# Student tenor trombone

**Who it is for**
- School bands and beginners from about eleven years old, who carry, assemble and clean it themselves.
- We need a straight B flat slide trombone, without valves, that a teacher can recommend as a first instrument.

**Playing goals**
- B flat at A = 440 Hz with the slide closed, and six semitones lower at full working reach.
- The player can flatten the whole instrument by at least 30 cents from there.
- Slide bore between 12 and 13.5 mm, so that a beginner can fill it.

**Must fit**
- Standard small-shank mouthpiece, supplied separately: 1:20 taper, 12.1 mm at the socket's mouth, seating 26 to 28 mm deep.
- A two-section case: each section within 900 x 250 x 230 mm.

**Handling**
- At most 1.4 kg without mouthpiece.
- Assembles without tools, at a bell angle the player chooses.
- Carried in the left hand alone; allow three times its weight for a snatch, also with the slide extended.
- The closed slide can be secured in one short movement, and then holds against a 20 N pull.
- The far end may rest on the floor.

**Breath water**
- The player can drain it while holding the instrument, with at most 10 N of finger force.
- The drain stays shut at 0.1 bar and survives an accidental 30 N press.

**Care and environment**
- Indoor and outdoor use, 0 to 40 °C, with breath water and sweat.
- The slide comes fully apart for cleaning.
- Wear parts can be renewed by a local repairer.

**Supply**
- 4,000 a year.
- We are a musical-instrument works with metal forming, casting, machining, joining and finishing, backed by tube and wire mills, foundries, rubber and plastics moulders, and suppliers of small hardware.

# The design

## From a pitch to a length

A B flat trombone needs an air path of about 2,750 mm, mouthpiece included. Six semitones multiply that by 1.414, so they add 2,750 x 0.414 = 1,139 mm. The slide counts twice, so full reach is 570 mm.

The closed path is 724 mm of upper slide, 132 mm of crook, 760 mm back to the bell joint, and about 1,075 mm of bell section. That is 2,690 mm, and the mouthpiece adds some 55 mm.

The slide section must hold the 570 mm stroke plus its bearing length inside the 900 mm case.

## A slide that is light, tight and long enough

Stock 9/16 in tube, 14.29 mm outside with a 0.25 mm wall, gives the outer slide a 13.79 mm bore. The inner tubes are 13.5 mm outside with a 0.3 mm wall, which sets the bore at 12.9 mm. Only a raised stocking, the last 90 mm of each inner tube, runs in the outer tube. It measures 13.62 mm plated, so the play is 0.17 mm, sealed by a film of slide cream and water.

The stockings stay fully engaged to 570.5 mm. There is no outward stop, because the slide must come off for cleaning.

| Choice | Taken | Weighed | Why the other loses |
|---|---|---|---|
| Slide bearing | 90 mm stockings | Full-length fit | About seven times the rubbing length when closed |
| Stocking length | 90 mm | 40 mm; 170 mm | At 40 mm the outer tubes' far end can swing 0.17/40 x 594 = 2.5 mm each way at full reach, against 1.2 mm; 170 mm makes the section 897 mm long, 3 mm under the case's limit |
| Outer tube wall | 0.25 mm | 0.5 mm | Adds about 130 g to a moving slide of about 200 g |
| Bell joint | Taper and captive nut | Taper alone | Nothing but friction stops it pulling off |
| Slide lock | Threaded ring with hook | Sprung latch | Adds a pivot and a spring |
| Tuning bow | Two pressed shells | Bent tube, expanded in a die | Needs high-pressure forming; shells need only shallow press tools and two seams |

## Closing softly and staying closed

Each outer tube ends in a 15.8 mm sleeve that lands on a 4 mm felt in the cork barrel. The closed felt is dented 0.5 mm. The inner tube then stops 4.5 mm short of the crook, so even a lost felt leaves 1 mm there.

The lock ring turns 75° on an M19 x 0.75 thread, and its hook passes in front of a lug on the upper outer tube. A ramp on the lug draws in a slide that is not quite closed. The thread gives back 0.16 mm, so about 0.35 mm of dent remains and its push, about 10 N, holds the ring by friction.

## Joining the bell, and keeping it off the slide

The tenon has a 1:30 taper. A hand-tight nut pulls with perhaps 500 N. At a friction of 0.15 the taper resists about 500/0.167 x 0.15 x 7.25 mm = 3.3 N m. The bell section, about 0.7 kg at no more than 0.1 m from the axis, asks 2 N m in a threefold snatch.

The bell is 204 mm across and its stem lies 104 mm from the neckpipe. With parallel axes the rim would come within 2 mm of the slide's axis, inside the tube. A 3.5° bend in the neckpipe lifts it to 21 mm clear of the tube.

The tuning legs slide in fixed tubes with 0.05 mm play and are set 0.14 mm wider apart than those tubes. That spring and grease hold the setting.

## Draining the crook

Water leaves by a 3.2 mm hole. A torsion spring of 0.8 mm wire presses a cork pad on its seat with about 3 N; 0.1 bar on the whole 5 mm seat pushes back with only 0.2 N. The key opens 20° and lifts the pad about 4 mm. Both pivot posts stand on a 1 mm saddle, which spreads their load over the 0.5 mm crook wall.

## Materials and how they are worked

| Pieces | Material | Process and what it asks |
|---|---|---|
| Bell | Brass C260, 0.5 mm | Wrapped, brazed and spun; a profile that only widens; edge rolled over a 2.5 mm C260 wire hoop |
| Outer tubes, fixed tubes, legs, braces | Brass C260 | Cut from drawn tube, the legs turned and the fixed tubes reamed to their sliding fit; one section throughout |
| Neckpipe, crook | Brass C260 | Bent tube; the crook's 42 mm radius is 2.9 diameters |
| Leadpipe | Brass C260 | Wrapped strip, brazed |
| Bow shells, flanges, saddle, guard | Brass C260 | Blanked and pressed; even thickness |
| Brace sockets | Brass C260 | Cut from tube and coped |
| Lock lug | Brass C260 | Cut from 3 mm sheet, ramp ground |
| Tenon, receivers, barrels, ferrules, sleeves, nut, ring, posts, peg, drain seat | Brass C360 | Turned, the ring then milled to leave its hook; 0.1 mm solder play in sockets |
| Inner tubes | Nickel silver | Centreless ground to leave the stocking, hard-chromed; soldered end masked |
| Key lever, hub, cup | Nickel silver | Lever cut and folded from sheet; the others turned |
| Pivot screw; spring | Stainless 304; 301 | Headed and thread-rolled; coiled |
| Pad; felts; bumper | Cork; felt; EPDM | Punched; cut from sheet; moulded |

Tube, bar, sheet, wire, felt and cork are bought as stock. Screws, springs and bumpers suit outside suppliers. 4,000 a year is about 80 a week; how many spinning lathes and solder jigs that takes is still to be worked out.

## Solder first, soft parts last

1. Silver-braze the grip sockets to the tenon and mouthpiece receiver, the other sockets to their flanges, posts to the saddle, peg to the guard, the key and the bow seam.
2. Soft-solder the tuning slide and the bell section, each in its own jig, so that the legs come out 0.14 mm wider apart than the fixed tubes. The nut goes on its receiver before the neckpipe.
3. Solder the outer slide with its tubes set parallel, then the inner slide.
4. Wash, buff, mask the sliding faces and lacquer.
5. Fit felts, lock ring, bumper, pad, spring, key and screw.
6. Grease, join the sections, and test for leaks and pitch.

## Against the brief

| Target | Verdict |
|---|---|
| B flat, six semitones | Length and reach met: with 10 mm of tuning pull, 2,770 x 0.414 / 2 = 573 mm, where 87 mm of stocking still bears; pitch to be tested |
| 30 cents flatter | Met: in tune at an estimated 10 mm of pull; 24 mm more gives 30 cents, and 26 mm of leg stays engaged |
| Bore | Met: 12.9 mm |
| Mouthpiece | Met: 1:20, 12.1 mm, 29 mm deep |
| Case | Met: slide section 817 mm long; bell section 680 x 226 x 204 mm |
| 1.4 kg | Met: design mass 1.2 kg, to be weighed |
| Tool-free, free bell angle | Met, between the two angles where the rim touches the slide |
| Threefold snatch | To be tested. At full reach each inner tube carries 6 N x 0.97 m / 2 over 40 mm³, or 73 MPa, before its own weight |
| Secured slide | One movement met: 75°. 20 N pull to be tested, because the 0.25 mm tube wall under the lug is the doubtful place |
| Finger force | Met along the whole tail: up to 3.7 N at its end, about 5 N halfway along and 7.5 N at its root, by the fold. The root sets the key spring's wire at 0.8 mm: with 0.9 mm it would ask about 12 N there, and 12 x (0.8/0.9)⁴ = 7.5 N |
| Shut at 0.1 bar | Pad met, 3 N against 0.2 N; slide film to be tested |
| 30 N press | To be tested; estimated 90 MPa in the saddle, whose brass yields at only about 100 MPa once brazing has softened it. If it bends, the 1 mm plate must be thicker |
| Floor rest | Met: rubber bumper |
| Cleaning, wear parts | Met: slide pulls off; felts hook out, bumper pulls off, pad is glued |
| Water and sweat | Lacquer, chrome and stainless chosen; life to be tested. 0 to 40 °C met in the slide's fit: brass on nickel silver shifts the play by about 0.002 mm |

**Trade-offs and open points**
- Outer tubes must be drawn or sorted to a 13.72 to 13.82 mm bore to keep the play between 0.10 and 0.20 mm.
- The neckpipe is parallel, with a short cone behind it. I estimate the fourth and fifth resonances 17 cents out of their interval. That isn't settled: a tapered neckpipe has to be calculated before release.
- Spinning the brazed bell blank is still to be proved.
- A side push on the bell with its rim already against the slide can bend thin parts, perhaps below 20 N. This I don't accept, and it stays open: the bell joint needs a made stop that ends the swing before the rim touches, and the model has none yet.
- The key spring works hard, at an estimated 950 MPa when open; 0.9 mm wire would take it to 1,070 MPa. Its fatigue life must be worked out from the wire's strength.

design.py (build123d, millimetres) builds the pieces and their assembly, and ends with product, the parts list, where each made piece names the folder of its shop programs. Its other words: bodies: what moves as one, the first standing still; joins: how the copies of a body hold; joints: a tree, each at 0 in the pose drawn; after: joints that move first; holds_by: the pair that keeps a setting, or hand, or load; stops: copies that meet at the end of a range; springs: their two ends; order: each copy with the way it comes from, and how far; show: about six seconds of the product at work; stands: false if it is held, hung or bolted down; comes_out: pulls right out; yearly: how many are made in a year; spec: the ratings, loads, sizes and flows of such a product. Part 1 of 2:

FILE: design.py
"""Straight B-flat tenor slide trombone, without its mouthpiece."""

from math import asin, cos, degrees, radians, sin, sqrt, tan

from build123d import *


# Stations named _X run along the hand slide from the lock nut; those named _U run along the bell from the neckpipe's bend.

AXIS_Z = 19.5  # height of the hand slide's axes
SOLDER = 0.1  # play of a soldered socket, on the diameter
EDGE, FINE_EDGE = 0.3, 0.2  # chamfers of turned ends, and of thin walls
COPE_STOCK = 0.6  # how far a small foot reaches below the crest of its tube before it is coped
SHEET, BELL_FLANGE_T = 0.5, 1  # bell, bow, guard and thin flanges; the front bell brace's flanges
THREAD_D, THREAD_PITCH = 19, 0.75  # M19 x 0.75 of lock nut and lock ring: seven turns hold more than the tube under them
RELIEF_D, RELIEF_L = 18, 1.5

# Hand slide
SLIDE_SPAN = 84
BORE, INNER_D = 12.9, 13.5
INNER_X, INNER_L = 39, 680
STOCKING_D, STOCKING_L, STOCKING_RAMP, STOCKING_LEAD = 13.6, 90, 3, 0.1
TUBE_D = 14.29  # 9/16 in tube: outer tubes and crook
OUTER_WALL, CROOK_WALL = 0.25, 0.5  # the outer tube clears the plated stocking by 0.17
SLEEVE_D, SLEEVE_L, SLEEVE_LIP = 15.8, 10, 1  # stiffens the outer tube's mouth, and lands on the felt with a broad face
CROOK_X, CROOK_R, CROOK_LEG = 730, SLIDE_SPAN / 2, 6.5
CROOK_FERRULE_D = 15.4
GUARD_ARC, GUARD_W = 70, 6.5
PEG_NECK_D, PEG_HEAD_D, PEG_NECK_L, PEG_L = 3.4, 4.2, 2, 4.5
BUMPER_D, BUMPER_L, BUMPER_DOME = 9.5, 7, 4.5

# Mouthpiece receiver and leadpipe
MOUTH_X, GRIP_D, MOUTH_BEAD_D, MOUTH_BEAD_L = 6, 15.4, 16.6, 3
MOUTH_D, MOUTH_TAPER, MOUTH_L = 12.1, 1 / 20, 29  # socket for the standard small-shank trombone mouthpiece, which seats 26 to 28 deep
THROAT_D, LEADPIPE_WALL, LEADPIPE_L, LEADPIPE_SEAM = 11, 0.25, 180, 0.05  # the braze fills the seam
LEADPIPE_X, LEADPIPE_D = MOUTH_X + MOUTH_L, BORE - SOLDER  # its throat is soldered in the receiver; its wide end rests in the inner tube

# Cork barrels and slide lock
BARREL_X, BARREL_D, BARREL_L, BARREL_NOSE = 31.5, 20, 42, 1.2
BEAD_X, BEAD_D, BEAD_L, COLLAR_D = 66, 24.4, 6, 22.6
FLOOR_X, CHAMBER_D = 54, 16.4
FELT_D, FELT_BORE, FELT_L = 16.7, 13.3, 4  # the slide's stop: squeezed 15% between barrel and inner tube, and hooked out to renew
FELT_DENT = 0.5  # the slide is drawn firmly closed; locked, 0.35 of the dent stays, and its push of about 10 N holds the ring
SLEEVE_X = FLOOR_X + FELT_L - FELT_DENT
OUTER_X = SLEEVE_X + SLEEVE_LIP
OUTER_L = CROOK_X - CROOK_LEG - OUTER_X
STROKE = INNER_X + INNER_L - SLEEVE_X  # to where the outer slide comes off
RING_L, HOOK_L, HOOK_ARC, HOOK_AT = 8, 16, 40, 215  # HOOK_AT: degrees from +y toward +z, with the lock open
TOOTH_L, TOOTH_D = 3.5, CHAMBER_D  # the end sleeve passes under the tooth
LOCK_TURN = 75
LUG_T, LUG_R, LUG_ARC, HORN_R, HORN_ARC = 3, 9.3, 100, 11.3, 16
RAMP_H, RAMP_ANGLE = 1, 20
LUG_X = BEAD_X + HOOK_L - TOOTH_L - LUG_T

# Bell joint
NUT_D, NUT_L, NUT_EDGE = 22.8, 11.5, 1.6
NUT_LIP, NUT_PLAY, NUT_TURNS = 1.5, 0.2, 8
NUT_X = -NUT_L / 2
SWING = (-213, 33)  # between the two places where the rim meets the upper slide tube
RECEIVER_X, RECEIVER_D = -48, 16.7  # leaves a wall of 0.8 round the neckpipe's socket
FLANGE_D, FLANGE_L, NECK_SEAT = 18, 2, 12  # the receiver's shoulder for the nut, and its socket
RECEIVER_L = NUT_X + NUT_LIP + FLANGE_L - RECEIVER_X
TENON_TIP_D, TENON_L, TENON_TAPER, TENON_THREAD_L = 14, 30, 1 / 30, 5.5
TENON_NECK_D, TENON_NECK_X = 16, 11.5

# Bell section and tuning slide
KNEE_X, KNEE_R, TILT = -139, 800, 3.5
BELL_SPAN = 104
NECK_D, NECK_WALL = 15, 0.5
BELL_U, FERRULE_L = -82.5, 23.5  # BELL_U: the middle of the bell ferrules, and the rear brace
CONE_L = 9.5  # leads the neckpipe's bore up to the small leg's
TUNING_U = -163  # the butt joints in the tuning ferrules, and their brace
TUNING_BEAD, TUNING_BEAD_L = 0.6, 2.7
FIXED_U = TUNING_U + FERRULE_L / 2 + TUNING_BEAD_L
LEG_SPREAD = 0.14  # the legs are set so much wider than the fixed tubes: their spring and the grease hold the tuning
BOW_R, BOW_LEG = (BELL_SPAN + LEG_SPREAD) / 2, 22
BUTT_GAP = 0.2  # between the bow's trimmed ends and its legs
SMALL_D, LARGE_D = 16, 20  # ends of the bow, and its legs
LEG_L, LEG_WALL, FIXED_WALL, LEG_PLAY = 75, 0.5, 0.5, 0.05  # grease seals this fit
TUNING_TRAVEL = TUNING_U + LEG_L - FIXED_U  # to where the tuning slide comes off
TUNING_FERRULE_WALL, BELL_FERRULE_WALL = 0.6, 0.55  # over the tube that they take
BELL_D, RIM_U, RIM_SLOPE = 204, 432, 70
RIM_WIRE_D, RIM_WIRE_ARC, RIM_CURL = 2.5, 359.8, 308
BEAD_R = RIM_WIRE_D / 2 + SHEET
RIM_R = BELL_D / 2 - BEAD_R
FRONT_U, STEM_R, STEM_SLOPE = 117.5, 14, 1.7  # the stem's inside at the front brace
# The bell's inside, as (radius, station)
BELL_BORE = [(11, -7), (12.3, 57), (STEM_R, FRONT_U), (17.1, 206), (20.7, 273), (25.7, 324), (33, 359), (43.3, 386), (56, 405), (75, 421)]

# Braces: a tube that telescopes in two coped sockets
BELL_BRACE_WALL, SLIDE_BRACE_WALL = 1, 0.5
SOCKET_WALL, HAND_SOCKET_WALL = 0.7, 0.45
BELL_BRACE_D, BELL_BRACE_L, BELL_SOCKET_L = 11, 78, 17
GRIP_X, GRIP_BRACE_D = 24.5, 12
HAND_X, HAND_BRACE_D = 88.5, 10
SLIDE_BRACE_L, SLIDE_SOCKET_L = 64, 14
HAND_FLANGE, BELL_FLANGE, STEM_FLANGE = (18, 12.6), (18, 15), (30, 18)

# Water key, in its own frame: x points out of the crook at the drain, y runs back along the tube
KEY_AT, KEY_OPEN = 26, 20
DRAIN_D, SEAT_D, SEAT_X = 3.2, 5, 9.4
PAD_D, PAD_T, PAD_DENT = 7, 2, 0.3  # the spring presses the pad on the seat with 3 N
CUP_D, CUP_L, CUP_DEPTH, CUP_EDGE = 8.6, 3, 1.5, 1.4
CUP_X = SEAT_X - PAD_DENT + PAD_T - CUP_DEPTH
SADDLE_T, SADDLE_W, SADDLE_LEAN = 1, 11, 15  # the plate under both posts, the spring's legs and the lever's heel
SADDLE_R = (TUBE_D + SOLDER) / 2 + SADDLE_T
POST_Y, PIVOT_Z, BALL_D, POST_NECK_D, POST_FOOT_D, POST_FOOT_L = 9, -13.5, 4.6, 3.2, 4.6, 0.5
POST_SKEW = degrees(asin(POST_Y / CROOK_R))
PIVOT_X = CROOK_R * (cos(radians(POST_SKEW)) - 1)
PIVOT_D, SHANK_D, SCREW_D, SCREW_PITCH, SCREW_L, SCREW_THREAD_L = 2.6, 2.5, 2, 0.4, 22, 2.8  # M2 shoulder screw
HEAD_D, HEAD_L, HEAD_Y, SLOT_W, SLOT_DEPTH = 3.4, 1, 11.2, 0.5, 0.5
SINK_D = 3.4  # the screw's shoulder is tightened into this countersink; its head stays clear of the plain post
RUN_OUT_D, RUN_OUT_L = 2.1, 1.5  # clears the end of the screw's thread
SHANK_L = HEAD_Y + POST_Y - BALL_D / 2 + (SINK_D - SHANK_D) / 2
HUB_D, HUB_L = 3.8, 14  # 0.2 of end float between the posts
HUB_COLLAR_D, HUB_COLLAR_L = 4.6, 0.5  # centres the hub in the lever
LEVER_T, LEVER_W, LEVER_EYE_D, LEVER_BEND_R, LEVER_SWEEP_R = 3, 4, 8, 2.4, 9
TAIL_X, TAIL_W, TAIL_L = -12.5, 5, 30
WIRE_D, COIL_R, COIL_TURNS, COIL_PITCH, SPRING_LEG_L = 0.8, 2.6, 3.9, 0.95, 10
LOOP_R, LOOP_L = 3, 16.45  # long enough for the coils to be sprung 3.5 apart, over the ends of the hub
PRELOAD = 24  # degrees: about 2 N at the tail's end with the key shut, 4 N with it open

UP = (Align.CENTER, Align.CENTER, Align.MIN)
DOWN = (Align.CENTER, Align.CENTER, Align.MAX)


def half_section(*corners):
    """The sketch of a turned piece, from corners (diameter, z) or (diameter, z, fillet radius)."""
    with BuildSketch(Plane.XZ) as sketch:
        Polygon(*[(d / 2, z) for d, z, *_ in corners], align=None)
        for d, z, *radius in corners:
            if radius:
                fillet(sketch.vertices().sort_by_distance((d / 2, z, 0))[0], radius[0])
    return sketch.sketch


def make_tube(d, wall, length):
    with BuildPart() as tube:
        with BuildSketch():
            Circle(d / 2)
            Circle(d / 2 - wall, mode=Mode.SUBTRACT)
        extrude(amount=length)
    return tube.part


def make_ferrule(d, bore, length):
    with BuildPart() as ferrule:
        Cylinder(d / 2, length, align=UP)
        chamfer(ferrule.edges().filter_by(GeomType.CIRCLE), FINE_EDGE)
        Hole(bore / 2)
    return ferrule.part


# Bell section

def bell_bore():
    """The inside of the bell as (radius, station), from its small end to where the rim begins to curl."""
    slope = Vector(sin(radians(RIM_SLOPE)), cos(radians(RIM_SLOPE)))
    lip = Vector(RIM_R - BEAD_R * slope.Y, RIM_U + BEAD_R * slope.X)
    start = (LARGE_D / 2, BELL_U + FERRULE_L / 2)
    with BuildLine() as bore:
        Line((LARGE_D / 2, BELL_U), start)
        Spline(start, *BELL_BORE, lip, tangents=[(0, 1), slope])
    return bore.edges()


def make_bell(flat_lip=None):
    """Stem and flare of one sheet, wrapped, brazed and spun. The edge is rolled back over the rim wire; before that it is a flat lip."""
    # The brazed seam runs along the underside and is rolled flush
    spigot, flare = bell_bore()
    outward = lambda k: flare @ k + (flare % k).rotate(Axis.Z, -90) * SHEET
    with BuildPart() as bell:
        with BuildSketch(Plane.XZ):
            with BuildLine():
                add([spigot, flare])
                skin = Spline([outward(k / 30) for k in range(31)], tangents=[flare % 0, flare % 1])
                Polyline(spigot @ 0, spigot @ 0 + Vector(SHEET, 0), skin @ 0)
                if flat_lip:
                    edges = [PolarLine(line @ 1, flat_lip, direction=flare % 1) for line in (flare, skin)]
                else:
                    edges = [JernArc(line @ 1, flare % 1, r, -RIM_CURL) for line, r in ((flare, BEAD_R), (skin, BEAD_R - SHEET))]
                Line(edges[0] @ 1, edges[1] @ 1)
            make_face()
        revolve(axis=Axis.Z)
    return bell.part


def make_rim_wire():
    with BuildPart() as wire:
        with BuildSketch(Plane.XZ):
            with Locations((RIM_R, 0)):
                Circle(RIM_WIRE_D / 2)
        revolve(axis=Axis.Z, revolution_arc=RIM_WIRE_ARC)
    return wire.part


NECK_TANGENT = KNEE_R * tan(radians(TILT / 2))
NECK_FRONT, NECK_REAR = RECEIVER_X + NECK_SEAT - KNEE_X, -BELL_U - CONE_L / 2  # from the knee


def make_neckpipe():
    with BuildPart() as pipe:
        with BuildLine(Plane.XZ):
            Line((NECK_FRONT, 0), (NECK_TANGENT, 0))
            knee = JernArc((NECK_TANGENT, 0), (-1, 0), KNEE_R, TILT)
            PolarLine(knee @ 1, NECK_REAR - NECK_TANGENT, direction=knee % 1)
        with BuildSketch(Plane.YZ.offset(NECK_FRONT)):
            Circle(NECK_D / 2)
            Circle(NECK_D / 2 - NECK_WALL, mode=Mode.SUBTRACT)
        sweep()
    return pipe.part


def make_bell_receiver():
    tip = -TENON_L - RECEIVER_X
    mouth = TENON_TIP_D + (RECEIVER_L - tip) * TENON_TAPER
    throat = TENON_TIP_D - (tip - NECK_SEAT) * TENON_TAPER
    shoulder = RECEIVER_L - FLANGE_L
    with BuildPart() as receiver:
        revolve(half_section(
            (NECK_D + SOLDER, 0), (RECEIVER_D, 0, EDGE), (RECEIVER_D, shoulder), (FLANGE_D, shoulder), (FLANGE_D, RECEIVER_L, EDGE),
            (mouth, RECEIVER_L), (throat, NECK_SEAT), (NECK_D + SOLDER, NECK_SEAT)), Axis.Z)
    return receiver.part


def make_lock_nut():
    with BuildPart() as nut:
        Cylinder(NUT_D / 2, NUT_L, align=UP)  # knurled
        chamfer(nut.edges().filter_by(GeomType.CIRCLE), NUT_EDGE)
        with Locations((0, 0, NUT_L)):
            CounterBoreHole((RECEIVER_D + NUT_PLAY) / 2, THREAD_D / 2, NUT_L - NUT_LIP)
    return nut.part


def fixed_d(leg_d):
    return leg_d + 2 * FIXED_WALL


SMALL_FIXED_L, LARGE_FIXED_L = BELL_U - CONE_L / 2 - FIXED_U, BELL_U - FIXED_U
FERRULE_SEAT = (FERRULE_L - CONE_L) / 2


def make_fixed_tube(leg_d, length):
    return make_tube(fixed_d(leg_d), FIXED_WALL, length)


def make_small_bell_ferrule():
    d, rear, front = fixed_d(SMALL_D) + 2 * BELL_FERRULE_WALL, fixed_d(SMALL_D) + SOLDER, NECK_D + SOLDER
    with BuildPart() as ferrule:
        revolve(half_section(
            (rear, 0), (d, 0, FINE_EDGE), (d, FERRULE_L, 2 * EDGE), (front, FERRULE_L), (front, FERRULE_SEAT + CONE_L),
            (NECK_D - 2 * NECK_WALL, FERRULE_SEAT + CONE_L), (SMALL_D - 2 * LEG_WALL, FERRULE_SEAT), (rear, FERRULE_SEAT)), Axis.Z)
    return ferrule.part


def make_large_bell_ferrule():
    return make_ferrule(fixed_d(LARGE_D) + 2 * BELL_FERRULE_WALL, fixed_d(LARGE_D) + SOLDER, FERRULE_L)


# Tuning slide

def bow_sections(side):
    """Planes and outer radii along the bow, from its small end to its large one; side 1 or -1 gives the two mirrored shells."""
    for step in range(13):
        out = Vector(0, -side, 0).rotate(Axis.Z, -side * 15 * step)
        yield Plane(out * BOW_R, x_dir=out, z_dir=out.cross(Vector(0, 0, 1))), (SMALL_D + (LARGE_D - SMALL_D) * step / 12) / 2


def make_bow_half(side):
    # A widening bow can't be bent from stock tube: two pressed shells, silver-brazed like the bell's seam and buffed flush
    with BuildPart() as shell:
        for plane, radius in bow_sections(side):
            with BuildSketch(plane):
                Circle(radius)
                Circle(radius - SHEET, mode=Mode.SUBTRACT)
                split(bisect_by=Plane.XZ, keep=Keep.BOTTOM)
        loft()
        extrude(shell.faces().filter_by(Axis.X, tolerance=0.1), BOW_LEG - BUTT_GAP, dir=(1, 0, 0))
    return shell.part


def make_tuning_ferrule(leg_d):
    d, length = leg_d + 2 * TUNING_FERRULE_WALL, FERRULE_L + TUNING_BEAD_L
    bead = d + 2 * TUNING_BEAD
    with BuildPart() as ferrule:
        revolve(half_section(
            (leg_d + SOLDER, 0), (d - 2 * EDGE, 0), (d, EDGE), (d, FERRULE_L, 0.5), (bead, FERRULE_L + TUNING_BEAD, 1),
            (bead, length - TUNING_BEAD, 1), (d, length), (leg_d + SOLDER, length)), Axis.Z)
    return ferrule.part


def make_leg(leg_d):
    with BuildPart() as leg:
        add(make_tube(leg_d - LEG_PLAY, LEG_WALL - LEG_PLAY / 2, LEG_L))
        chamfer(leg.edges().group_by(Axis.Z)[-1].sort_by(SortBy.RADIUS)[-1], FINE_EDGE)
    return leg.part


# Braces

FEET = {  # the radius that each flange wraps, on the tuning ferrules and the bell ferrules
    "Small tuning": (SMALL_D + SOLDER) / 2 + TUNING_FERRULE_WALL,
    "Large tuning": (LARGE_D + SOLDER) / 2 + TUNING_FERRULE_WALL,
    "Small": (fixed_d(SMALL_D) + SOLDER) / 2 + BELL_FERRULE_WALL,
    "Large": (fixed_d(LARGE_D) + SOLDER) / 2 + BELL_FERRULE_WALL,
}
HAND_FLANGE_R, RECEIVER_FLANGE_R, STEM_FLANGE_R = (TUBE_D + SOLDER) / 2, (RECEIVER_D + SOLDER) / 2, STEM_R + SHEET + SOLDER
BELL_SOCKET = (BELL_BRACE_D, SOCKET_WALL, BELL_SOCKET_L)
SOCKETS = {  # brace diameter, wall, length, radius of the cope, lean of the tube under it
    **{f"{foot} socket": (*BELL_SOCKET, radius + SHEET, 0) for foot, radius in FEET.items()},
    "Receiver socket": (*BELL_SOCKET, RECEIVER_FLANGE_R + BELL_FLANGE_T, TILT),
    "Stem socket": (*BELL_SOCKET, STEM_FLANGE_R + BELL_FLANGE_T, -STEM_SLOPE),
    "Grip socket": (GRIP_BRACE_D, SOCKET_WALL, SLIDE_SOCKET_L, GRIP_D / 2, 0),
    "Hand socket": (HAND_BRACE_D, HAND_SOCKET_WALL, SLIDE_SOCKET_L, HAND_FLANGE_R + SHEET, 0),
}


def host_tube(radius, lean=0):
    """What a foot is coped to: a tube along x with its crest at the origin."""
    return Rot(0, lean, 0) * Solid.make_cylinder(radius, 4 * radius, Plane((-2 * radius, 0, -radius), z_dir=(1, 0, 0)))


def make_socket(brace_d, wall, length, radius, lean):
    with BuildPart() as socket:
        with BuildSketch(Plane.XY.offset(length)):
            Circle((brace_d + SOLDER) / 2 + wall)
            Circle((brace_d + SOLDER) / 2, mode=Mode.SUBTRACT)
        extrude(amount=-length - radius)
        add(host_tube(radius, lean), mode=Mode.SUBTRACT)
    return socket.part


def make_flange(size, radius, thickness=BELL_FLANGE_T):
    with BuildPart() as flange:
        with BuildSketch(Plane.YZ):
            with Locations((0, -radius)):
                Circle(radius + thickness)
                Circle(radius, mode=Mode.SUBTRACT)
        extrude(amount=size[0], both=True)
        with BuildSketch(Plane.XY.offset(-radius)):
            Ellipse(size[0] / 2, size[1] / 2)
        extrude(amount=2 * radius, mode=Mode.INTERSECT)
    return flange.part


# Inner slide

def make_tenon():
    root = TENON_TIP_D + TENON_L * TENON_TAPER
    thread_end, neck_end, seat, end = (TENON_L + x for x in (TENON_THREAD_L, TENON_NECK_X, INNER_X, FLOOR_X))
    with BuildPart() as tenon:
        revolve(half_section(
            (BORE, 0), (TENON_TIP_D, 0, FINE_EDGE), (root, TENON_L), (RELIEF_D, TENON_L), (THREAD_D, TENON_L + 0.5), (THREAD_D, thread_end),
            (TENON_NECK_D, thread_end), (TENON_NECK_D, neck_end), (GRIP_D, neck_end + EDGE), (GRIP_D, end),
            (INNER_D + SOLDER, end), (INNER_D + SOLDER, seat), (BORE, seat)), Axis.Z)
    return tenon.part


def make_mouthpiece_receiver():
    seat, end = INNER_X - MOUTH_X, FLOOR_X - MOUTH_X
    step, socket = (MOUTH_BEAD_D - GRIP_D) / 2, THROAT_D + 2 * LEADPIPE_WALL + SOLDER
    with BuildPart() as receiver:
        revolve(half_section(
            (MOUTH_D, 0), (MOUTH_BEAD_D, 0, 1.2), (MOUTH_BEAD_D, MOUTH_BEAD_L, 1), (GRIP_D, MOUTH_BEAD_L + step, 0.5), (GRIP_D, end),
            (INNER_D + SOLDER, end), (INNER_D + SOLDER, seat), (socket, seat), (socket, MOUTH_L),
            (MOUTH_D - MOUTH_L * MOUTH_TAPER, MOUTH_L)), Axis.Z)
    return receiver.part


def make_leadpipe():
    with BuildPart() as pipe:
        Cone(THROAT_D / 2 + LEADPIPE_WALL, LEADPIPE_D / 2, LEADPIPE_L, align=UP)
        Cone(THROAT_D / 2, LEADPIPE_D / 2 - LEADPIPE_WALL, LEADPIPE_L, align=UP, mode=Mode.SUBTRACT)
        Box(LEADPIPE_SEAM, BORE, LEADPIPE_L, align=(Align.CENTER, Align.MAX, Align.MIN), mode=Mode.SUBTRACT)
    return pipe.part


def make_inner_tube():
    # The end that is soldered is masked, and stays free of chrome
    stocking = INNER_L - STOCKING_L
    with BuildPart() as tube:
        revolve(half_section(
            (BORE, 0), (INNER_D, 0), (INNER_D, stocking - STOCKING_RAMP), (STOCKING_D, stocking), (STOCKING_D, INNER_L - STOCKING_RAMP),
            (STOCKING_D - 2 * STOCKING_LEAD, INNER_L), (BORE, INNER_L)), Axis.Z)
    return tube.part


def barrel_body():
    """Corners that both barrels share: the felt's chamber with its lead-in, the solder bore and the rounded rear end."""
    floor = FLOOR_X - BARREL_X
    return [(CHAMBER_D + 2 * EDGE, BARREL_L), (CHAMBER_D, BARREL_L - 1), (CHAMBER_D, floor),
            (GRIP_D + SOLDER, floor), (GRIP_D + SOLDER, 0), (BARREL_D - 2 * BARREL_NOSE, 0), (BARREL_D, BARREL_NOSE, 2)]


def bead(start):
    """Corners of the bead that the plain barrel and the lock ring share."""
    rise, fall = (BEAD_D - BARREL_D) / 2, (BEAD_D - COLLAR_D) / 2
    return [(BEAD_D, start + rise, 2), (BEAD_D, start + BEAD_L - fall, 2), (COLLAR_D, start + BEAD_L)]

def make_plain_barrel():
    start = BEAD_X - BARREL_X
    with BuildPart() as barrel:
        revolve(half_section(*barrel_body(), (BARREL_D, start, 1), *bead(start), (COLLAR_D, BARREL_L, 0.8)), Axis.Z)
    return barrel.part

def make_lock_barrel():
    # Before it is soldered, it is turned on the receiver until the seated ring's hook stands at HOOK_AT
    shoulder = BEAD_X - BARREL_X
    with BuildPart() as barrel:
        revolve(half_section(
            *barrel_body(), (BARREL_D, shoulder), (RELIEF_D, shoulder), (RELIEF_D, shoulder + RELIEF_L), (THREAD_D, shoulder + RELIEF_L),
            (THREAD_D, BARREL_L - 0.5), (RELIEF_D, BARREL_L)), Axis.Z)
    return barrel.part


def make_lock_ring():
    tooth = HOOK_L - TOOTH_L
    with BuildPart() as ring:
        revolve(half_section(
            (THREAD_D, 0), (BARREL_D, 0), *bead(0), (COLLAR_D, HOOK_L - 1, 1), (COLLAR_D - 2, HOOK_L),
            (TOOTH_D, HOOK_L), (TOOTH_D, tooth), (THREAD_D, tooth)), Axis.Z)
        with BuildSketch(Plane.XY.offset(RING_L)):
            Circle(BEAD_D)
            Polygon((0, 0), *[Vector(2 * BEAD_D, 0).rotate(Axis.Z, way * HOOK_ARC / 2) for way in (-1, 1)], align=None, mode=Mode.SUBTRACT)
        extrude(amount=HOOK_L, mode=Mode.SUBTRACT)
    return ring.part


def make_felt_ring():
    return make_tube(FELT_D, (FELT_D - FELT_BORE) / 2, FELT_L)


# Outer slide

def make_outer_tube():
    return make_tube(TUBE_D, OUTER_WALL, OUTER_L)


def make_end_sleeve():
    seat = TUBE_D + SOLDER
    lip = seat - 2 * OUTER_WALL
    with BuildPart() as sleeve:
        revolve(half_section(
            (lip, 0, FINE_EDGE), (SLEEVE_D, 0, FINE_EDGE), (SLEEVE_D, SLEEVE_L, EDGE), (seat, SLEEVE_L), (seat, SLEEVE_LIP), (lip, SLEEVE_LIP)), Axis.Z)
    return sleeve.part


def make_lock_lug():
    # The hook's tooth climbs the ramp onto the lug's front face, and its arm stops against the horn
    with BuildPart() as lug:
        with BuildSketch():
            Circle(LUG_R, arc_size=LUG_ARC, align=None)
            with Locations(Rot(0, 0, HOOK_ARC)):
                Circle(HORN_R, arc_size=HORN_ARC, align=None)
            Circle((TUBE_D + SOLDER) / 2, mode=Mode.SUBTRACT)
        extrude(amount=LUG_T)
        with Locations(Location((0, 0, LUG_T - RAMP_H), (RAMP_ANGLE, 0, 0))):
            Box(2 * HORN_R, 2 * LUG_T, LUG_T, align=UP, mode=Mode.SUBTRACT)
    return lug.part


def make_crook():
    with BuildPart() as crook:
        with BuildLine():
            Line((-CROOK_LEG, CROOK_R), (0, CROOK_R))
            CenterArc((0, 0), CROOK_R, 90, -180)
            Line((0, -CROOK_R), (-CROOK_LEG, -CROOK_R))
        with BuildSketch(Plane((-CROOK_LEG, CROOK_R, 0), z_dir=(1, 0, 0))):
            Circle(TUBE_D / 2)
            Circle(TUBE_D / 2 - CROOK_WALL, mode=Mode.SUBTRACT)
        sweep()
        with Locations(Rot(0, 0, 90 - KEY_AT) * Location((CROOK_R, 0, 0), (0, 90, 0))):
            Cylinder(DRAIN_D / 2, TUBE_D, align=UP, mode=Mode.SUBTRACT)
    return crook.part


def make_crook_ferrule():
    return make_ferrule(CROOK_FERRULE_D, TUBE_D + SOLDER, 2 * CROOK_LEG)


GUARD_R = (TUBE_D + SOLDER) / 2
GUARD_TOP = CROOK_R + GUARD_R + SHEET


def make_guard():
    with BuildPart() as guard:
        with BuildSketch(Plane.YZ.rotated((0, -GUARD_ARC / 2, 0))):
            with Locations((0, CROOK_R)):
                Circle(GUARD_R + SHEET)
                Circle(GUARD_R, mode=Mode.SUBTRACT)
                Rectangle(GUARD_W, TUBE_D, align=(Align.CENTER, Align.MIN), mode=Mode.INTERSECT)
        revolve(axis=Axis.Y, revolution_arc=GUARD_ARC)
    return guard.part


def make_peg():
    barb = (PEG_HEAD_D - PEG_NECK_D) / 2
    with BuildPart() as peg:
        revolve(half_section(
            (0, 0), (PEG_NECK_D, 0), (PEG_NECK_D, PEG_NECK_L, 0.5), (PEG_HEAD_D, PEG_NECK_L + barb, 0.5), (PEG_HEAD_D, PEG_L, 1.2), (0, PEG_L)), Axis.Z)
    return peg.part


def make_bumper():
    with BuildPart() as bumper:
        revolve(half_section((0, 0), (BUMPER_D, 0), (BUMPER_D, BUMPER_L, BUMPER_DOME), (0, BUMPER_L)), Axis.Z)
        add(make_peg(), mode=Mode.SUBTRACT)
    return bumper.part


# Water key

def make_drain_seat(coped=True):
    with BuildPart() as seat:
        with BuildSketch(Plane.XY.offset(-COPE_STOCK)):
            Circle(SEAT_D / 2)
            Circle(DRAIN_D / 2, mode=Mode.SUBTRACT)
        extrude(amount=SEAT_X - TUBE_D / 2 + COPE_STOCK)
        chamfer(seat.edges().filter_by(GeomType.CIRCLE).group_by(Axis.Z)[-1].sort_by(SortBy.RADIUS)[-1], EDGE)
        if coped:
            add(host_tube(TUBE_D / 2), mode=Mode.SUBTRACT)
    return seat.part


POST_L = -PIVOT_Z - SADDLE_R
SADDLE_TURN = Rot(0, 180 + SADDLE_LEAN, 0)  # the saddle's z, in the key's frame: down, and leaning into the bend


def round_crook(radius):
    """A ring of that section on the crook's centre line, in the saddle's frame."""
    return SADDLE_TURN.inverse() * Solid.make_torus(CROOK_R, radius, Plane.XY.shift_origin((-CROOK_R, 0, 0)))


def make_saddle():
    with BuildPart() as saddle:
        with BuildSketch():
            with BuildLine():
                path = ThreePointArc((-PIVOT_X, -POST_Y), (0, 0), (-PIVOT_X, POST_Y))
            SlotArc(path, SADDLE_W)
        extrude(amount=TUBE_D)
        add(round_crook(SADDLE_R), mode=Mode.INTERSECT)
        add(round_crook(SADDLE_R - SADDLE_T), mode=Mode.SUBTRACT)
    return saddle.part


def post_blank():
    with BuildPart() as post:
        revolve(half_section(
            (0, -COPE_STOCK), (POST_FOOT_D, -COPE_STOCK), (POST_FOOT_D, POST_FOOT_L), (POST_NECK_D, 3 * POST_FOOT_L, 1),
            (POST_NECK_D, POST_L), (0, POST_L)), Axis.Z)
        with Locations((0, 0, POST_L)):
            Sphere(BALL_D / 2)
    return post.part


def make_post(skew, tapped=False):
    with BuildPart() as post:
        add(post_blank())
        add(host_tube(SADDLE_R), mode=Mode.SUBTRACT)
        with Locations(Rot(0, 0, skew) * Location((-BALL_D / 2, 0, POST_L), (0, -90, 0))):
            if tapped:
                CounterSinkHole(RUN_OUT_D / 2, SINK_D / 2, depth=RUN_OUT_L, counter_sink_angle=90)
                Hole(SCREW_D / 2)
            else:
                Hole(PIVOT_D / 2)
    return post.part


def make_pivot_screw():
    with BuildPart() as screw:
        revolve(half_section(
            (0, -SCREW_L), (SCREW_D, -SCREW_L), (SCREW_D, -SHANK_L - (SHANK_D - SCREW_D) / 2), (SHANK_D, -SHANK_L), (SHANK_D, 0),
            (HEAD_D, 0), (HEAD_D, HEAD_L, EDGE), (0, HEAD_L)), Axis.Z)
        with Locations((0, 0, HEAD_L)):
            Box(HEAD_D, SLOT_W, SLOT_DEPTH, align=DOWN, mode=Mode.SUBTRACT)
    return screw.part


def make_key_hub():
    with BuildPart() as hub:
        Cylinder(HUB_D / 2, HUB_L, align=UP)
        with Locations((0, 0, (HUB_L - LEVER_T) / 2)):
            Cylinder(HUB_COLLAR_D / 2, HUB_COLLAR_L, align=DOWN)
        Hole(PIVOT_D / 2)
    return hub.part


def make_key_cup():
    with BuildPart() as cup:
        Cylinder(CUP_D / 2, CUP_L, align=UP)
        chamfer(cup.edges().sort_by(Axis.Z)[-1], CUP_EDGE)
        Cylinder((PAD_D + SOLDER) / 2, CUP_DEPTH, align=UP, mode=Mode.SUBTRACT)
    return cup.part


def make_pad():
    with BuildPart() as pad:
        Cylinder(PAD_D / 2, PAD_T, align=UP)
    return pad.part


PIVOT = Vector(PIVOT_X, PIVOT_Z)
HEEL = PIVOT + (Vector(-SADDLE_R - LEVER_W / 2, 0).rotate(Axis.Z, 45) - PIVOT).rotate(Axis.Z, KEY_OPEN)  # meets the saddle when the key is open
FOLD_Z = HEEL.Y - LEVER_W / 2 - LEVER_T / 4


def lever_arm():
    """The flat arm from the cup round the tube to the tail's fold, seen along the pivot."""
    back = CUP_X + CUP_L + LEVER_W / 2
    with BuildSketch() as arm:
        with BuildLine():
            Line((back, 0.5), (back, PIVOT_Z + LEVER_SWEEP_R))
            sweep_arc = CenterArc((back - LEVER_SWEEP_R, PIVOT_Z + LEVER_SWEEP_R), LEVER_SWEEP_R, 0, -90)
            Polyline(sweep_arc @ 1, PIVOT, HEEL, (TAIL_X - (TAIL_W - LEVER_W) / 2, HEEL.Y))
            offset(amount=LEVER_W / 2)
        make_face()
        with Locations(PIVOT):
            Circle(LEVER_EYE_D / 2)
            Circle((HUB_D + SOLDER) / 2, mode=Mode.SUBTRACT)
        with Locations((TAIL_X, FOLD_Z)):
            Rectangle(TAIL_W, HEEL.Y - FOLD_Z, align=(Align.CENTER, Align.MIN))
    return arm.sketch


def lever_tail():
    """The finger piece from the end of the fold; it is skewed to run beside the outer tube."""
    tip = Vector(TAIL_X, 1) + Vector(0, TAIL_L - TAIL_W).rotate(Axis.Z, KEY_AT)
    side = Vector(TAIL_W / 2, 0).rotate(Axis.Z, KEY_AT)
    with BuildSketch() as tail:
        with BuildLine():
            Polyline(tip - side, (TAIL_X - TAIL_W / 2, 1), (TAIL_X - TAIL_W / 2, 0), (TAIL_X + TAIL_W / 2, 0), (TAIL_X + TAIL_W / 2, 1), tip + side)
            ThreePointArc(tip + side, tip + side.rotate(Axis.Z, 90), tip - side)
        make_face()
    return tail.sketch


def make_key_lever():
    fold_y = LEVER_T / 2 + LEVER_BEND_R
    with BuildPart() as lever:
        extrude(Plane.XZ * lever_arm(), LEVER_T / 2, both=True)
        revolve(lever.faces().filter_by(Plane.XY).sort_by_distance((TAIL_X, 0, FOLD_Z))[0], Axis((0, fold_y, FOLD_Z), (1, 0, 0)), 90)
        extrude(Pos(0, fold_y, FOLD_Z - LEVER_BEND_R) * lever_tail(), LEVER_T, dir=(0, 0, -1))
    return lever.part


# The spring's legs lie tangent to the saddle, and its loop bears on the back of the arm.
COIL_END = LOOP_R + COIL_TURNS * COIL_PITCH
TO_TUBE = Vector(sqrt(CROOK_R**2 - COIL_END**2) - CROOK_R, 0) - PIVOT
SPRING_LEAN = degrees(asin((SADDLE_R + WIRE_D / 2 + COIL_R) / TO_TUBE.length) - asin(TO_TUBE.X / TO_TUBE.length))
LEG_TURN = -360 * COIL_TURNS % 360  # from the loop's arms to the legs


def make_key_spring():
    # Double torsion spring about z, which the key winds tighter; each coil is drawn as one ring
    with BuildPart() as spring:
        with BuildLine() as loop:
            arm = Line((COIL_R, 0, LOOP_R), (COIL_R, LOOP_L - LOOP_R, LOOP_R))
            TangentArc(arm @ 1, (COIL_R, LOOP_L, 0), tangent=arm % 1)
        with BuildSketch(Plane(arm @ 0, z_dir=arm % 0)):
            Circle(WIRE_D / 2)
        sweep(path=loop.wire())
        with BuildSketch(Plane.XZ.rotated((0, 0, LEG_TURN))):
            with Locations((COIL_R, COIL_END)):
                Circle(WIRE_D / 2)
        extrude(amount=SPRING_LEG_L)
        with BuildSketch(Plane.XZ):
            with Locations((COIL_R, (LOOP_R + COIL_END) / 2)):
                RectangleRounded(WIRE_D + 0.04, COIL_END - LOOP_R + WIRE_D + 0.04, WIRE_D / 3)
        revolve(axis=Axis.Z)
        mirror(about=Plane.XY)
    return spring.part


# Places

UPPER_Y = -SLIDE_SPAN  # the mouthpiece side
BELL_FRAME = Location((KNEE_X, 0, AXIS_Z), (0, -TILT, 0))
CROOK_FRAME = Pos(CROOK_X, -CROOK_R, AXIS_Z)
KEY_FRAME = CROOK_FRAME * Rot(0, 0, 90 - KEY_AT) * Pos(CROOK_R, 0, 0)
PIVOT_FRAME = KEY_FRAME * Location((PIVOT_X, 0, PIVOT_Z), (-90, 0, 0))
SPRING_FRAME = PIVOT_FRAME * Rot(0, 0, -SPRING_LEAN - LEG_TURN)
FRONT_LOW = (RECEIVER_FLANGE_R + BELL_FLANGE_T) / cos(radians(TILT)) - FRONT_U * tan(radians(TILT))
FRONT_HIGH = BELL_SPAN - STEM_FLANGE_R - BELL_FLANGE_T
SMALL_LEG_V, LARGE_LEG_V = -LEG_SPREAD / 2, BELL_SPAN + LEG_SPREAD / 2


def on_slide(x, y=0, angle=270):
    """A round piece on a slide axis; its own x points to that angle."""
    return Location((x, y, AXIS_Z), (0, 90, angle - 270))


def on_bell(u, v=0):
    return BELL_FRAME * Location((u, 0, v), (0, 90, 0))


def upright(u, v, hanging=False):
    return BELL_FRAME * Location((u, 0, v), (180 * hanging, 0, 0))


def across(x, gap):
    """Two places that face each other between the slide's axes, each that far from its axis."""
    return [Location((x, -gap, AXIS_Z), (90, 0, 0)), Location((x, UPPER_Y + gap, AXIS_Z), (-90, 0, 0))]


def on_saddle(skew):
    return CROOK_FRAME * Rot(0, 0, 90 - KEY_AT + skew) * Location((CROOK_R, 0, -SADDLE_R), (180, 0, 90))


def on_drain(x):
    return KEY_FRAME * Location((x, 0, 0), (0, 90, 90))


def on_apex(r):
    return CROOK_FRAME * Location((r, 0, 0), (0, 90, 90))


def way(frame, *direction):
    return list((frame * Pos(*direction)).position - frame.position)


if __name__ == "__main__":
    sides = (0, UPPER_Y)
    socket = {name: make_socket(*sizes) for name, sizes in SOCKETS.items()}
    bell_brace, hand_flange = make_tube(BELL_BRACE_D, BELL_BRACE_WALL, BELL_BRACE_L), make_flange(HAND_FLANGE, HAND_FLANGE_R, SHEET)
    inner_tube, outer_tube, crook_ferrule = make_inner_tube(), make_outer_tube(), make_crook_ferrule()
    felt_ring, end_sleeve = make_felt_ring(), make_end_sleeve()
    flange = {foot: Pos(0, 0, -SHEET) * make_flange(BELL_FLANGE, radius, SHEET) for foot, radius in FEET.items()}
    tuning_low = upright(TUNING_U, SMALL_LEG_V + FEET["Small tuning"] + SHEET)
    tuning_high = upright(TUNING_U, LARGE_LEG_V - FEET["Large tuning"] - SHEET, True)
    rear_low, rear_high = upright(BELL_U, FEET["Small"] + SHEET), upright(BELL_U, BELL_SPAN - FEET["Large"] - SHEET, True)
    brace_feet = [(u, (BELL_SPAN + FEET["Small"] - FEET["Large"] - BELL_BRACE_L) / 2) for u in (TUNING_U, BELL_U)]
    brace_feet.append((FRONT_U, (FRONT_LOW + FRONT_HIGH - BELL_BRACE_L) / 2))
    bow_frame = upright(TUNING_U - BOW_LEG, BELL_SPAN / 2)
    brace_gap = (SLIDE_SPAN - SLIDE_BRACE_L) / 2

    assembly = Compound(children=[
        on_slide(-TENON_L) * make_tenon(),  # Tenon-1
        on_slide(MOUTH_X, UPPER_Y) * make_mouthpiece_receiver(),  # Mouthpiece receiver-1
        on_slide(BARREL_X) * make_plain_barrel(),  # Plain barrel-1
        on_slide(BARREL_X, UPPER_Y) * make_lock_barrel(),  # Lock barrel-1
        *[on_slide(INNER_X, y) * inner_tube for y in sides],  # Inner tube
        on_slide(LEADPIPE_X, UPPER_Y) * make_leadpipe(),  # Leadpipe-1
        *[on_slide(FLOOR_X, y) * felt_ring for y in sides],  # Felt ring
        *[place * socket["Grip socket"] for place in across(GRIP_X, GRIP_D / 2)],  # Grip socket
        across(GRIP_X, brace_gap)[0] * make_tube(GRIP_BRACE_D, SLIDE_BRACE_WALL, SLIDE_BRACE_L),  # Grip brace-1
        on_slide(BEAD_X, UPPER_Y, HOOK_AT) * make_lock_ring(),  # Lock ring-1

        *[on_slide(OUTER_X, y) * outer_tube for y in sides],  # Outer tube
        *[on_slide(SLEEVE_X, y) * end_sleeve for y in sides],  # End sleeve
        on_slide(LUG_X, UPPER_Y, HOOK_AT + LOCK_TURN - HOOK_ARC / 2) * make_lock_lug(),  # Lock lug-1
        *[place * hand_flange for place in across(HAND_X, HAND_FLANGE_R)],  # Hand flange
        *[place * socket["Hand socket"] for place in across(HAND_X, HAND_FLANGE_R + SHEET)],  # Hand socket
        across(HAND_X, brace_gap)[0] * make_tube(HAND_BRACE_D, SLIDE_BRACE_WALL, SLIDE_BRACE_L),  # Hand brace-1
        *[on_slide(CROOK_X - 2 * CROOK_LEG, y) * crook_ferrule for y in sides],  # Crook ferrule
        CROOK_FRAME * make_crook(),  # Crook-1
        on_apex(0) * make_guard(),  # Guard-1
        on_apex(GUARD_TOP) * make_peg(),  # Peg-1
        on_apex(GUARD_TOP) * make_bumper(),  # Bumper-1

        on_drain(TUBE_D / 2) * make_drain_seat(),  # Drain seat-1
        KEY_FRAME * SADDLE_TURN * make_saddle(),  # Saddle-1
        on_saddle(POST_SKEW) * make_post(POST_SKEW),  # Plain post-1
        on_saddle(-POST_SKEW) * make_post(-POST_SKEW, tapped=True),  # Tapped post-1
        PIVOT_FRAME * Pos(0, 0, HEAD_Y) * make_pivot_screw(),  # Pivot screw-1
        PIVOT_FRAME * Pos(0, 0, -HUB_L / 2) * make_key_hub(),  # Key hub-1
        SPRING_FRAME * make_key_spring(),  # Key spring-1
        KEY_FRAME * make_key_lever(),  # Key lever-1
        on_drain(CUP_X) * make_key_cup(),  # Key cup-1
        on_drain(SEAT_X - PAD_DENT) * make_pad(),  # Pad-1

        on_slide(NUT_X) * make_lock_nut(),  # Lock nut-1
        on_slide(RECEIVER_X) * make_bell_receiver(),  # Bell receiver-1
        Pos(KNEE_X, 0, AXIS_Z) * make_neckpipe(),  # Neckpipe-1
        on_bell(BELL_U - FERRULE_L / 2) * make_small_bell_ferrule(),  # Small bell ferrule-1
        on_bell(BELL_U - FERRULE_L / 2, BELL_SPAN) * make_large_bell_ferrule(),  # Large bell ferrule-1
        on_bell(FIXED_U) * make_fixed_tube(SMALL_D, SMALL_FIXED_L),  # Small fixed tube-1
        on_bell(FIXED_U, BELL_SPAN) * make_fixed_tube(LARGE_D, LARGE_FIXED_L),  # Large fixed tube-1
        on_bell(0, BELL_SPAN) * make_bell(),  # Bell-1
        on_bell(RIM_U, BELL_SPAN) * make_rim_wire(),  # Rim wire-1
        *[upright(u, v) * bell_brace for u, v in brace_feet],  # Bell brace
        rear_low * socket["Small socket"],  # Small socket-1
        rear_low * flange["Small"],  # Small flange-1

        rear_high * socket["Large socket"],  # Large socket-1
        rear_high * flange["Large"],  # Large flange-1
        upright(FRONT_U, FRONT_LOW) * socket["Receiver socket"],  # Receiver socket-1

        upright(FRONT_U, FRONT_LOW) * Rot(0, TILT, 0) * Pos(0, 0, -BELL_FLANGE_T) * make_flange(BELL_FLANGE, RECEIVER_FLANGE_R),  # Receiver flange-1
        upright(FRONT_U, FRONT_HIGH, True) * socket["Stem socket"],  # Stem socket-1
        upright(FRONT_U, FRONT_HIGH, True) * Rot(0, -STEM_SLOPE, 0) * Pos(0, 0, -BELL_FLANGE_T) * make_flange(STEM_FLANGE, STEM_FLANGE_R),  # Stem flange-1

        bow_frame * Rot(90, 0, 0) * make_bow_half(1),  # Front bow shell-1
        bow_frame * Rot(-90, 0, 0) * make_bow_half(-1),  # Back bow shell-1
        on_bell(TUNING_U - FERRULE_L / 2, SMALL_LEG_V) * make_tuning_ferrule(SMALL_D),  # Small tuning ferrule-1
        on_bell(TUNING_U - FERRULE_L / 2, LARGE_LEG_V) * make_tuning_ferrule(LARGE_D),  # Large tuning ferrule-1
        on_bell(TUNING_U, SMALL_LEG_V) * make_leg(SMALL_D),  # Small leg-1
        on_bell(TUNING_U, LARGE_LEG_V) * make_leg(LARGE_D),  # Large leg-1
        tuning_low * socket["Small tuning socket"],  # Small tuning socket-1
        tuning_low * flange["Small tuning"],  # Small tuning flange-1
        tuning_high * socket["Large tuning socket"],  # Large tuning socket-1
        tuning_high * flange["Large tuning"],  # Large tuning flange-1
    ])

FORWARD, BACK, LEFT, RIGHT, BELOW = [1, 0, 0], [-1, 0, 0], [0, 1, 0], [0, -1, 0], [0, 0, -1]
TO_RIM, TO_BOW, TO_BELL, TO_NECK = (way(BELL_FRAME, x, 0, z) for x, z in ((1, 0), (-1, 0), (0, 1), (0, -1)))
KEY_OUT, KEY_AXIS = way(KEY_FRAME, 1, 0, 0), way(KEY_FRAME, 0, 1, 0)


def point(frame, *at):
    return list((frame * Pos(*at)).position)


def made(material, finish, *names):
    return {name: {"folder": name.lower().replace(" ", "_"), "material": material, "finish": finish} for name in names}


def thread(male, start, end, d=THREAD_D, pitch=THREAD_PITCH):
    return [{"male": male, "d": d, "pitch": pitch, "from": [0, 0, start], "to": [0, 0, end]}]


def soldered(host, *others):
    """Lead-free tin-silver solder, in a socket or under a flange."""
    return [[host, other, "solder"] for other in others]


def brazed(host, *others):
    """Silver braze by torch, done before any soft solder; the list has one word for both."""
    return soldered(host, *others)


def put(copies, direction=None, travel=30):
    step = {"put": copies.split(", ")}
    return {**step, "from": direction, "travel": travel} if direction else step


def aside(name, direction, *steps, travel=30):
    """A group that is built aside, and then put in."""
    return {"group": name, "steps": list(steps)}, put("@" + name, direction, travel)


def brace_foot(name, direction):
    """A socket is brazed to its flange aside; the flange is then soldered to the tube."""
    return aside(f"{name.lower()} foot", direction, put(f"{name} flange-1"), put(f"{name} socket-1", direction))


pieces = {
    **made("brass C260", "brass", "Bell", "Rim wire", "Neckpipe", "Small fixed tube", "Large fixed tube", "Front bow shell", "Back bow shell",
           "Small leg", "Large leg", "Bell brace", "Grip brace", "Hand brace", *SOCKETS, "Hand flange", "Receiver flange", "Stem flange",
           *(f"{foot} flange" for foot in FEET), "Leadpipe", "Outer tube", "Lock lug", "Crook", "Guard", "Saddle"),
    **made("brass C360", "brass", "Tenon", "Mouthpiece receiver", "Plain barrel", "Lock barrel", "Lock ring", "Lock nut", "Bell receiver",
           "Small bell ferrule", "Large bell ferrule", "Small tuning ferrule", "Large tuning ferrule", "Crook ferrule", "Peg", "Drain seat",
           "Plain post", "Tapped post", "End sleeve"),
    **made("nickel silver", "chrome", "Inner tube"),
    **made("nickel silver", "nickel silver", "Key lever", "Key hub", "Key cup"),
    **made("stainless steel 304", "stainless steel", "Pivot screw"),
    **made("stainless spring steel 301", "stainless steel", "Key spring"),
    **made("cork", "cork", "Pad"),
    **made("felt", "white felt", "Felt ring"),
    **made("rubber EPDM", "black rubber", "Bumper"),
}
pieces["Bell"]["set"] = True
pieces["Key spring"]["flexible"] = True
pieces["Tenon"]["threads"] = thread(True, TENON_L, TENON_L + TENON_THREAD_L)
pieces["Lock nut"]["threads"] = thread(False, NUT_LIP + FLANGE_L, NUT_L)
pieces["Lock barrel"]["threads"] = thread(True, BEAD_X - BARREL_X + RELIEF_L, BARREL_L)
pieces["Lock ring"]["threads"] = thread(False, 0, RING_L)
pieces["Pivot screw"]["threads"] = thread(True, -SCREW_L, SCREW_THREAD_L - SCREW_L, SCREW_D, SCREW_PITCH)
TAP_FRAME = Location((0, 0, POST_L), (0, 0, -POST_SKEW))
pieces["Tapped post"]["threads"] = [{"male": False, "d": SCREW_D, "pitch": SCREW_PITCH,
                                     "from": point(TAP_FRAME, RUN_OUT_L - BALL_D / 2, 0, 0), "to": point(TAP_FRAME, BALL_D / 2, 0, 0)}]

product = {
    "name": "Tenor trombone",
    "yearly": 4000,
    "stands": False,
    "pieces": pieces,
    "bodies": {
        "inner slide": ["Tenon-1"],
        "lock ring": ["Lock ring-1"],
        "outer slide": ["Outer tube-1", "Outer tube-2", "Lock lug-1", "Hand flange-1", "Hand flange-2", "Hand socket-1", "Hand socket-2",
                        "Hand brace-1", "Crook ferrule-1", "Crook ferrule-2", "Crook-1", "Guard-1", "Peg-1", "Bumper-1", "Drain seat-1",
                        "End sleeve-1", "End sleeve-2", "Saddle-1", "Plain post-1", "Tapped post-1", "Pivot screw-1", "Key spring-1"],
        "key": ["Key lever-1", "Key hub-1", "Key cup-1", "Pad-1"],
        "bell section": ["Bell receiver-1", "Neckpipe-1", "Small bell ferrule-1", "Large bell ferrule-1", "Small fixed tube-1",
                         "Large fixed tube-1", "Bell-1", "Rim wire-1", "Bell brace-2", "Bell brace-3", "Small socket-1", "Large socket-1",
                         "Small flange-1", "Large flange-1", "Receiver socket-1", "Receiver flange-1", "Stem socket-1", "Stem flange-1"],
        "nut": ["Lock nut-1"],
        "tuning slide": ["Front bow shell-1", "Back bow shell-1", "Small tuning ferrule-1", "Large tuning ferrule-1", "Small leg-1",
                         "Large leg-1", "Bell brace-1", "Small tuning socket-1", "Large tuning socket-1", "Small tuning flange-1",
                         "Large tuning flange-1"],
    },
    "joins": [
        *brazed("Grip socket-1", "Tenon-1"), *brazed("Grip socket-2", "Mouthpiece receiver-1"),
        *brazed("Hand socket-1", "Hand flange-1"), *brazed("Hand socket-2", "Hand flange-2"),
        *[join for foot in (*FEET, "Receiver", "Stem") for join in brazed(f"{foot} socket-1", f"{foot} flange-1")],
        *brazed("Saddle-1", "Plain post-1", "Tapped post-1"), *brazed("Guard-1", "Peg-1"), *brazed("Key lever-1", "Key hub-1", "Key cup-1"),
        *brazed("Front bow shell-1", "Back bow shell-1"),
        *soldered("Tenon-1", "Plain barrel-1", "Inner tube-1"),
        *soldered("Mouthpiece receiver-1", "Lock barrel-1", "Inner tube-2", "Leadpipe-1"),
        *soldered("Grip brace-1", "Grip socket-1", "Grip socket-2"),
        ["Felt ring-1", "Plain barrel-1", "press"], ["Felt ring-2", "Lock barrel-1", "press"],
        *soldered("Outer tube-1", "End sleeve-1", "Hand flange-1", "Crook ferrule-1"),
        *soldered("Outer tube-2", "End sleeve-2", "Hand flange-2", "Crook ferrule-2", "Lock lug-1"),
        *soldered("Hand brace-1", "Hand socket-1", "Hand socket-2"),
        *soldered("Crook-1", "Crook ferrule-1", "Crook ferrule-2", "Guard-1", "Drain seat-1", "Saddle-1"),
        ["Bumper-1", "Peg-1", "snap"], ["Pad-1", "Key cup-1", "glue"],
        ["Pivot screw-1", "Tapped post-1", "glue"],  # thread locker
        *soldered("Bell receiver-1", "Neckpipe-1", "Receiver flange-1"),
        *soldered("Small bell ferrule-1", "Neckpipe-1", "Small fixed tube-1", "Small flange-1"),
        *soldered("Large bell ferrule-1", "Bell-1", "Large fixed tube-1", "Large flange-1"),
        *soldered("Bell brace-2", "Small socket-1", "Large socket-1"),
        *soldered("Bell brace-3", "Receiver socket-1", "Stem socket-1"),
        *soldered("Bell-1", "Stem flange-1"), ["Bell-1", "Rim wire-1", "crimp"],
        *soldered("Small tuning ferrule-1", "Front bow shell-1", "Back bow shell-1", "Small leg-1", "Small tuning flange-1"),
        *soldered("Large tuning ferrule-1", "Front bow shell-1", "Back bow shell-1", "Large leg-1", "Large tuning flange-1"),
        *soldered("Bell brace-1", "Small tuning socket-1", "Large tuning socket-1"),
    ],
    "joints": [
        # Seventh position lies at 570 mm, with the stockings still engaged
        {"name": "slide", "type": "slide", "on": "inner slide", "moves": "outer slide", "at": [OUTER_X, 0, AXIS_Z], "axis": FORWARD,
         "range": [0, STROKE], "comes_out": True, "holds_by": "hand"},
        # The lug's ramp draws a lightly closed slide into its felts, and with the slide away the ring unscrews past its stop
        {"name": "lock", "type": "screw", "on": "inner slide", "moves": "lock ring", "at": [BEAD_X, UPPER_Y, AXIS_Z], "axis": FORWARD,
         "pitch": THREAD_PITCH, "range": [0, LOCK_TURN]},
        {"name": "water key", "type": "hinge", "on": "outer slide", "moves": "key", "at": point(PIVOT_FRAME, 0, 0, 0), "axis": KEY_AXIS,
         "range": [0, KEY_OPEN]},
        # The nut runs on the tenon but is captive on the bell section, which pulls off the taper once it is unscrewed
        {"name": "nut", "type": "screw", "on": "inner slide", "moves": "nut", "at": [0, 0, AXIS_Z], "axis": FORWARD,
         "pitch": THREAD_PITCH, "range": [-360 * NUT_TURNS, 0], "comes_out": True},
        # The taper that the nut wedges holds the swing; its ends are no made stops, only the rim meeting the slide
        {"name": "swing", "type": "hinge", "on": "inner slide", "moves": "bell section", "at": [-TENON_L / 2, 0, AXIS_Z], "axis": FORWARD,
         "range": list(SWING), "after": {"nut": -360}, "holds_by": ["Lock nut-1", "Bell receiver-1"]},
        {"name": "tuning", "type": "slide", "on": "bell section", "moves": "tuning slide", "at": point(BELL_FRAME, FIXED_U, 0, 0), "axis": TO_BOW,
         "range": [0, TUNING_TRAVEL], "comes_out": True, "holds_by": ["Small leg-1", "Small fixed tube-1"]},
    ],
    "stops": [
        {"joint": "slide", "at": 0, "between": ["End sleeve-2", "Felt ring-2"]},
        {"joint": "lock", "at": 0, "between": ["Lock ring-1", "Lock barrel-1"]},
        {"joint": "lock", "at": LOCK_TURN, "between": ["Lock ring-1", "Lock lug-1"]},
        {"joint": "water key", "at": 0, "between": ["Pad-1", "Drain seat-1"]},
        {"joint": "water key", "at": KEY_OPEN, "between": ["Key lever-1", "Saddle-1"]},
        *[{"joint": "swing", "at": angle, "between": ["Bell-1", "Outer tube-2"]} for angle in SWING],
        {"joint": "nut", "at": 0, "between": ["Lock nut-1", "Bell receiver-1"]},
        {"joint": "tuning", "at": 0, "between": ["Small tuning ferrule-1", "Small fixed tube-1"]},
    ],
    "springs": [{"copy": "Key spring-1", "from": ["outer slide", point(SPRING_FRAME * Rot(0, 0, LEG_TURN), COIL_R, -SPRING_LEG_L, COIL_END)],
                 "to": ["key", point(SPRING_FRAME, COIL_R, LOOP_L, 0)]}],
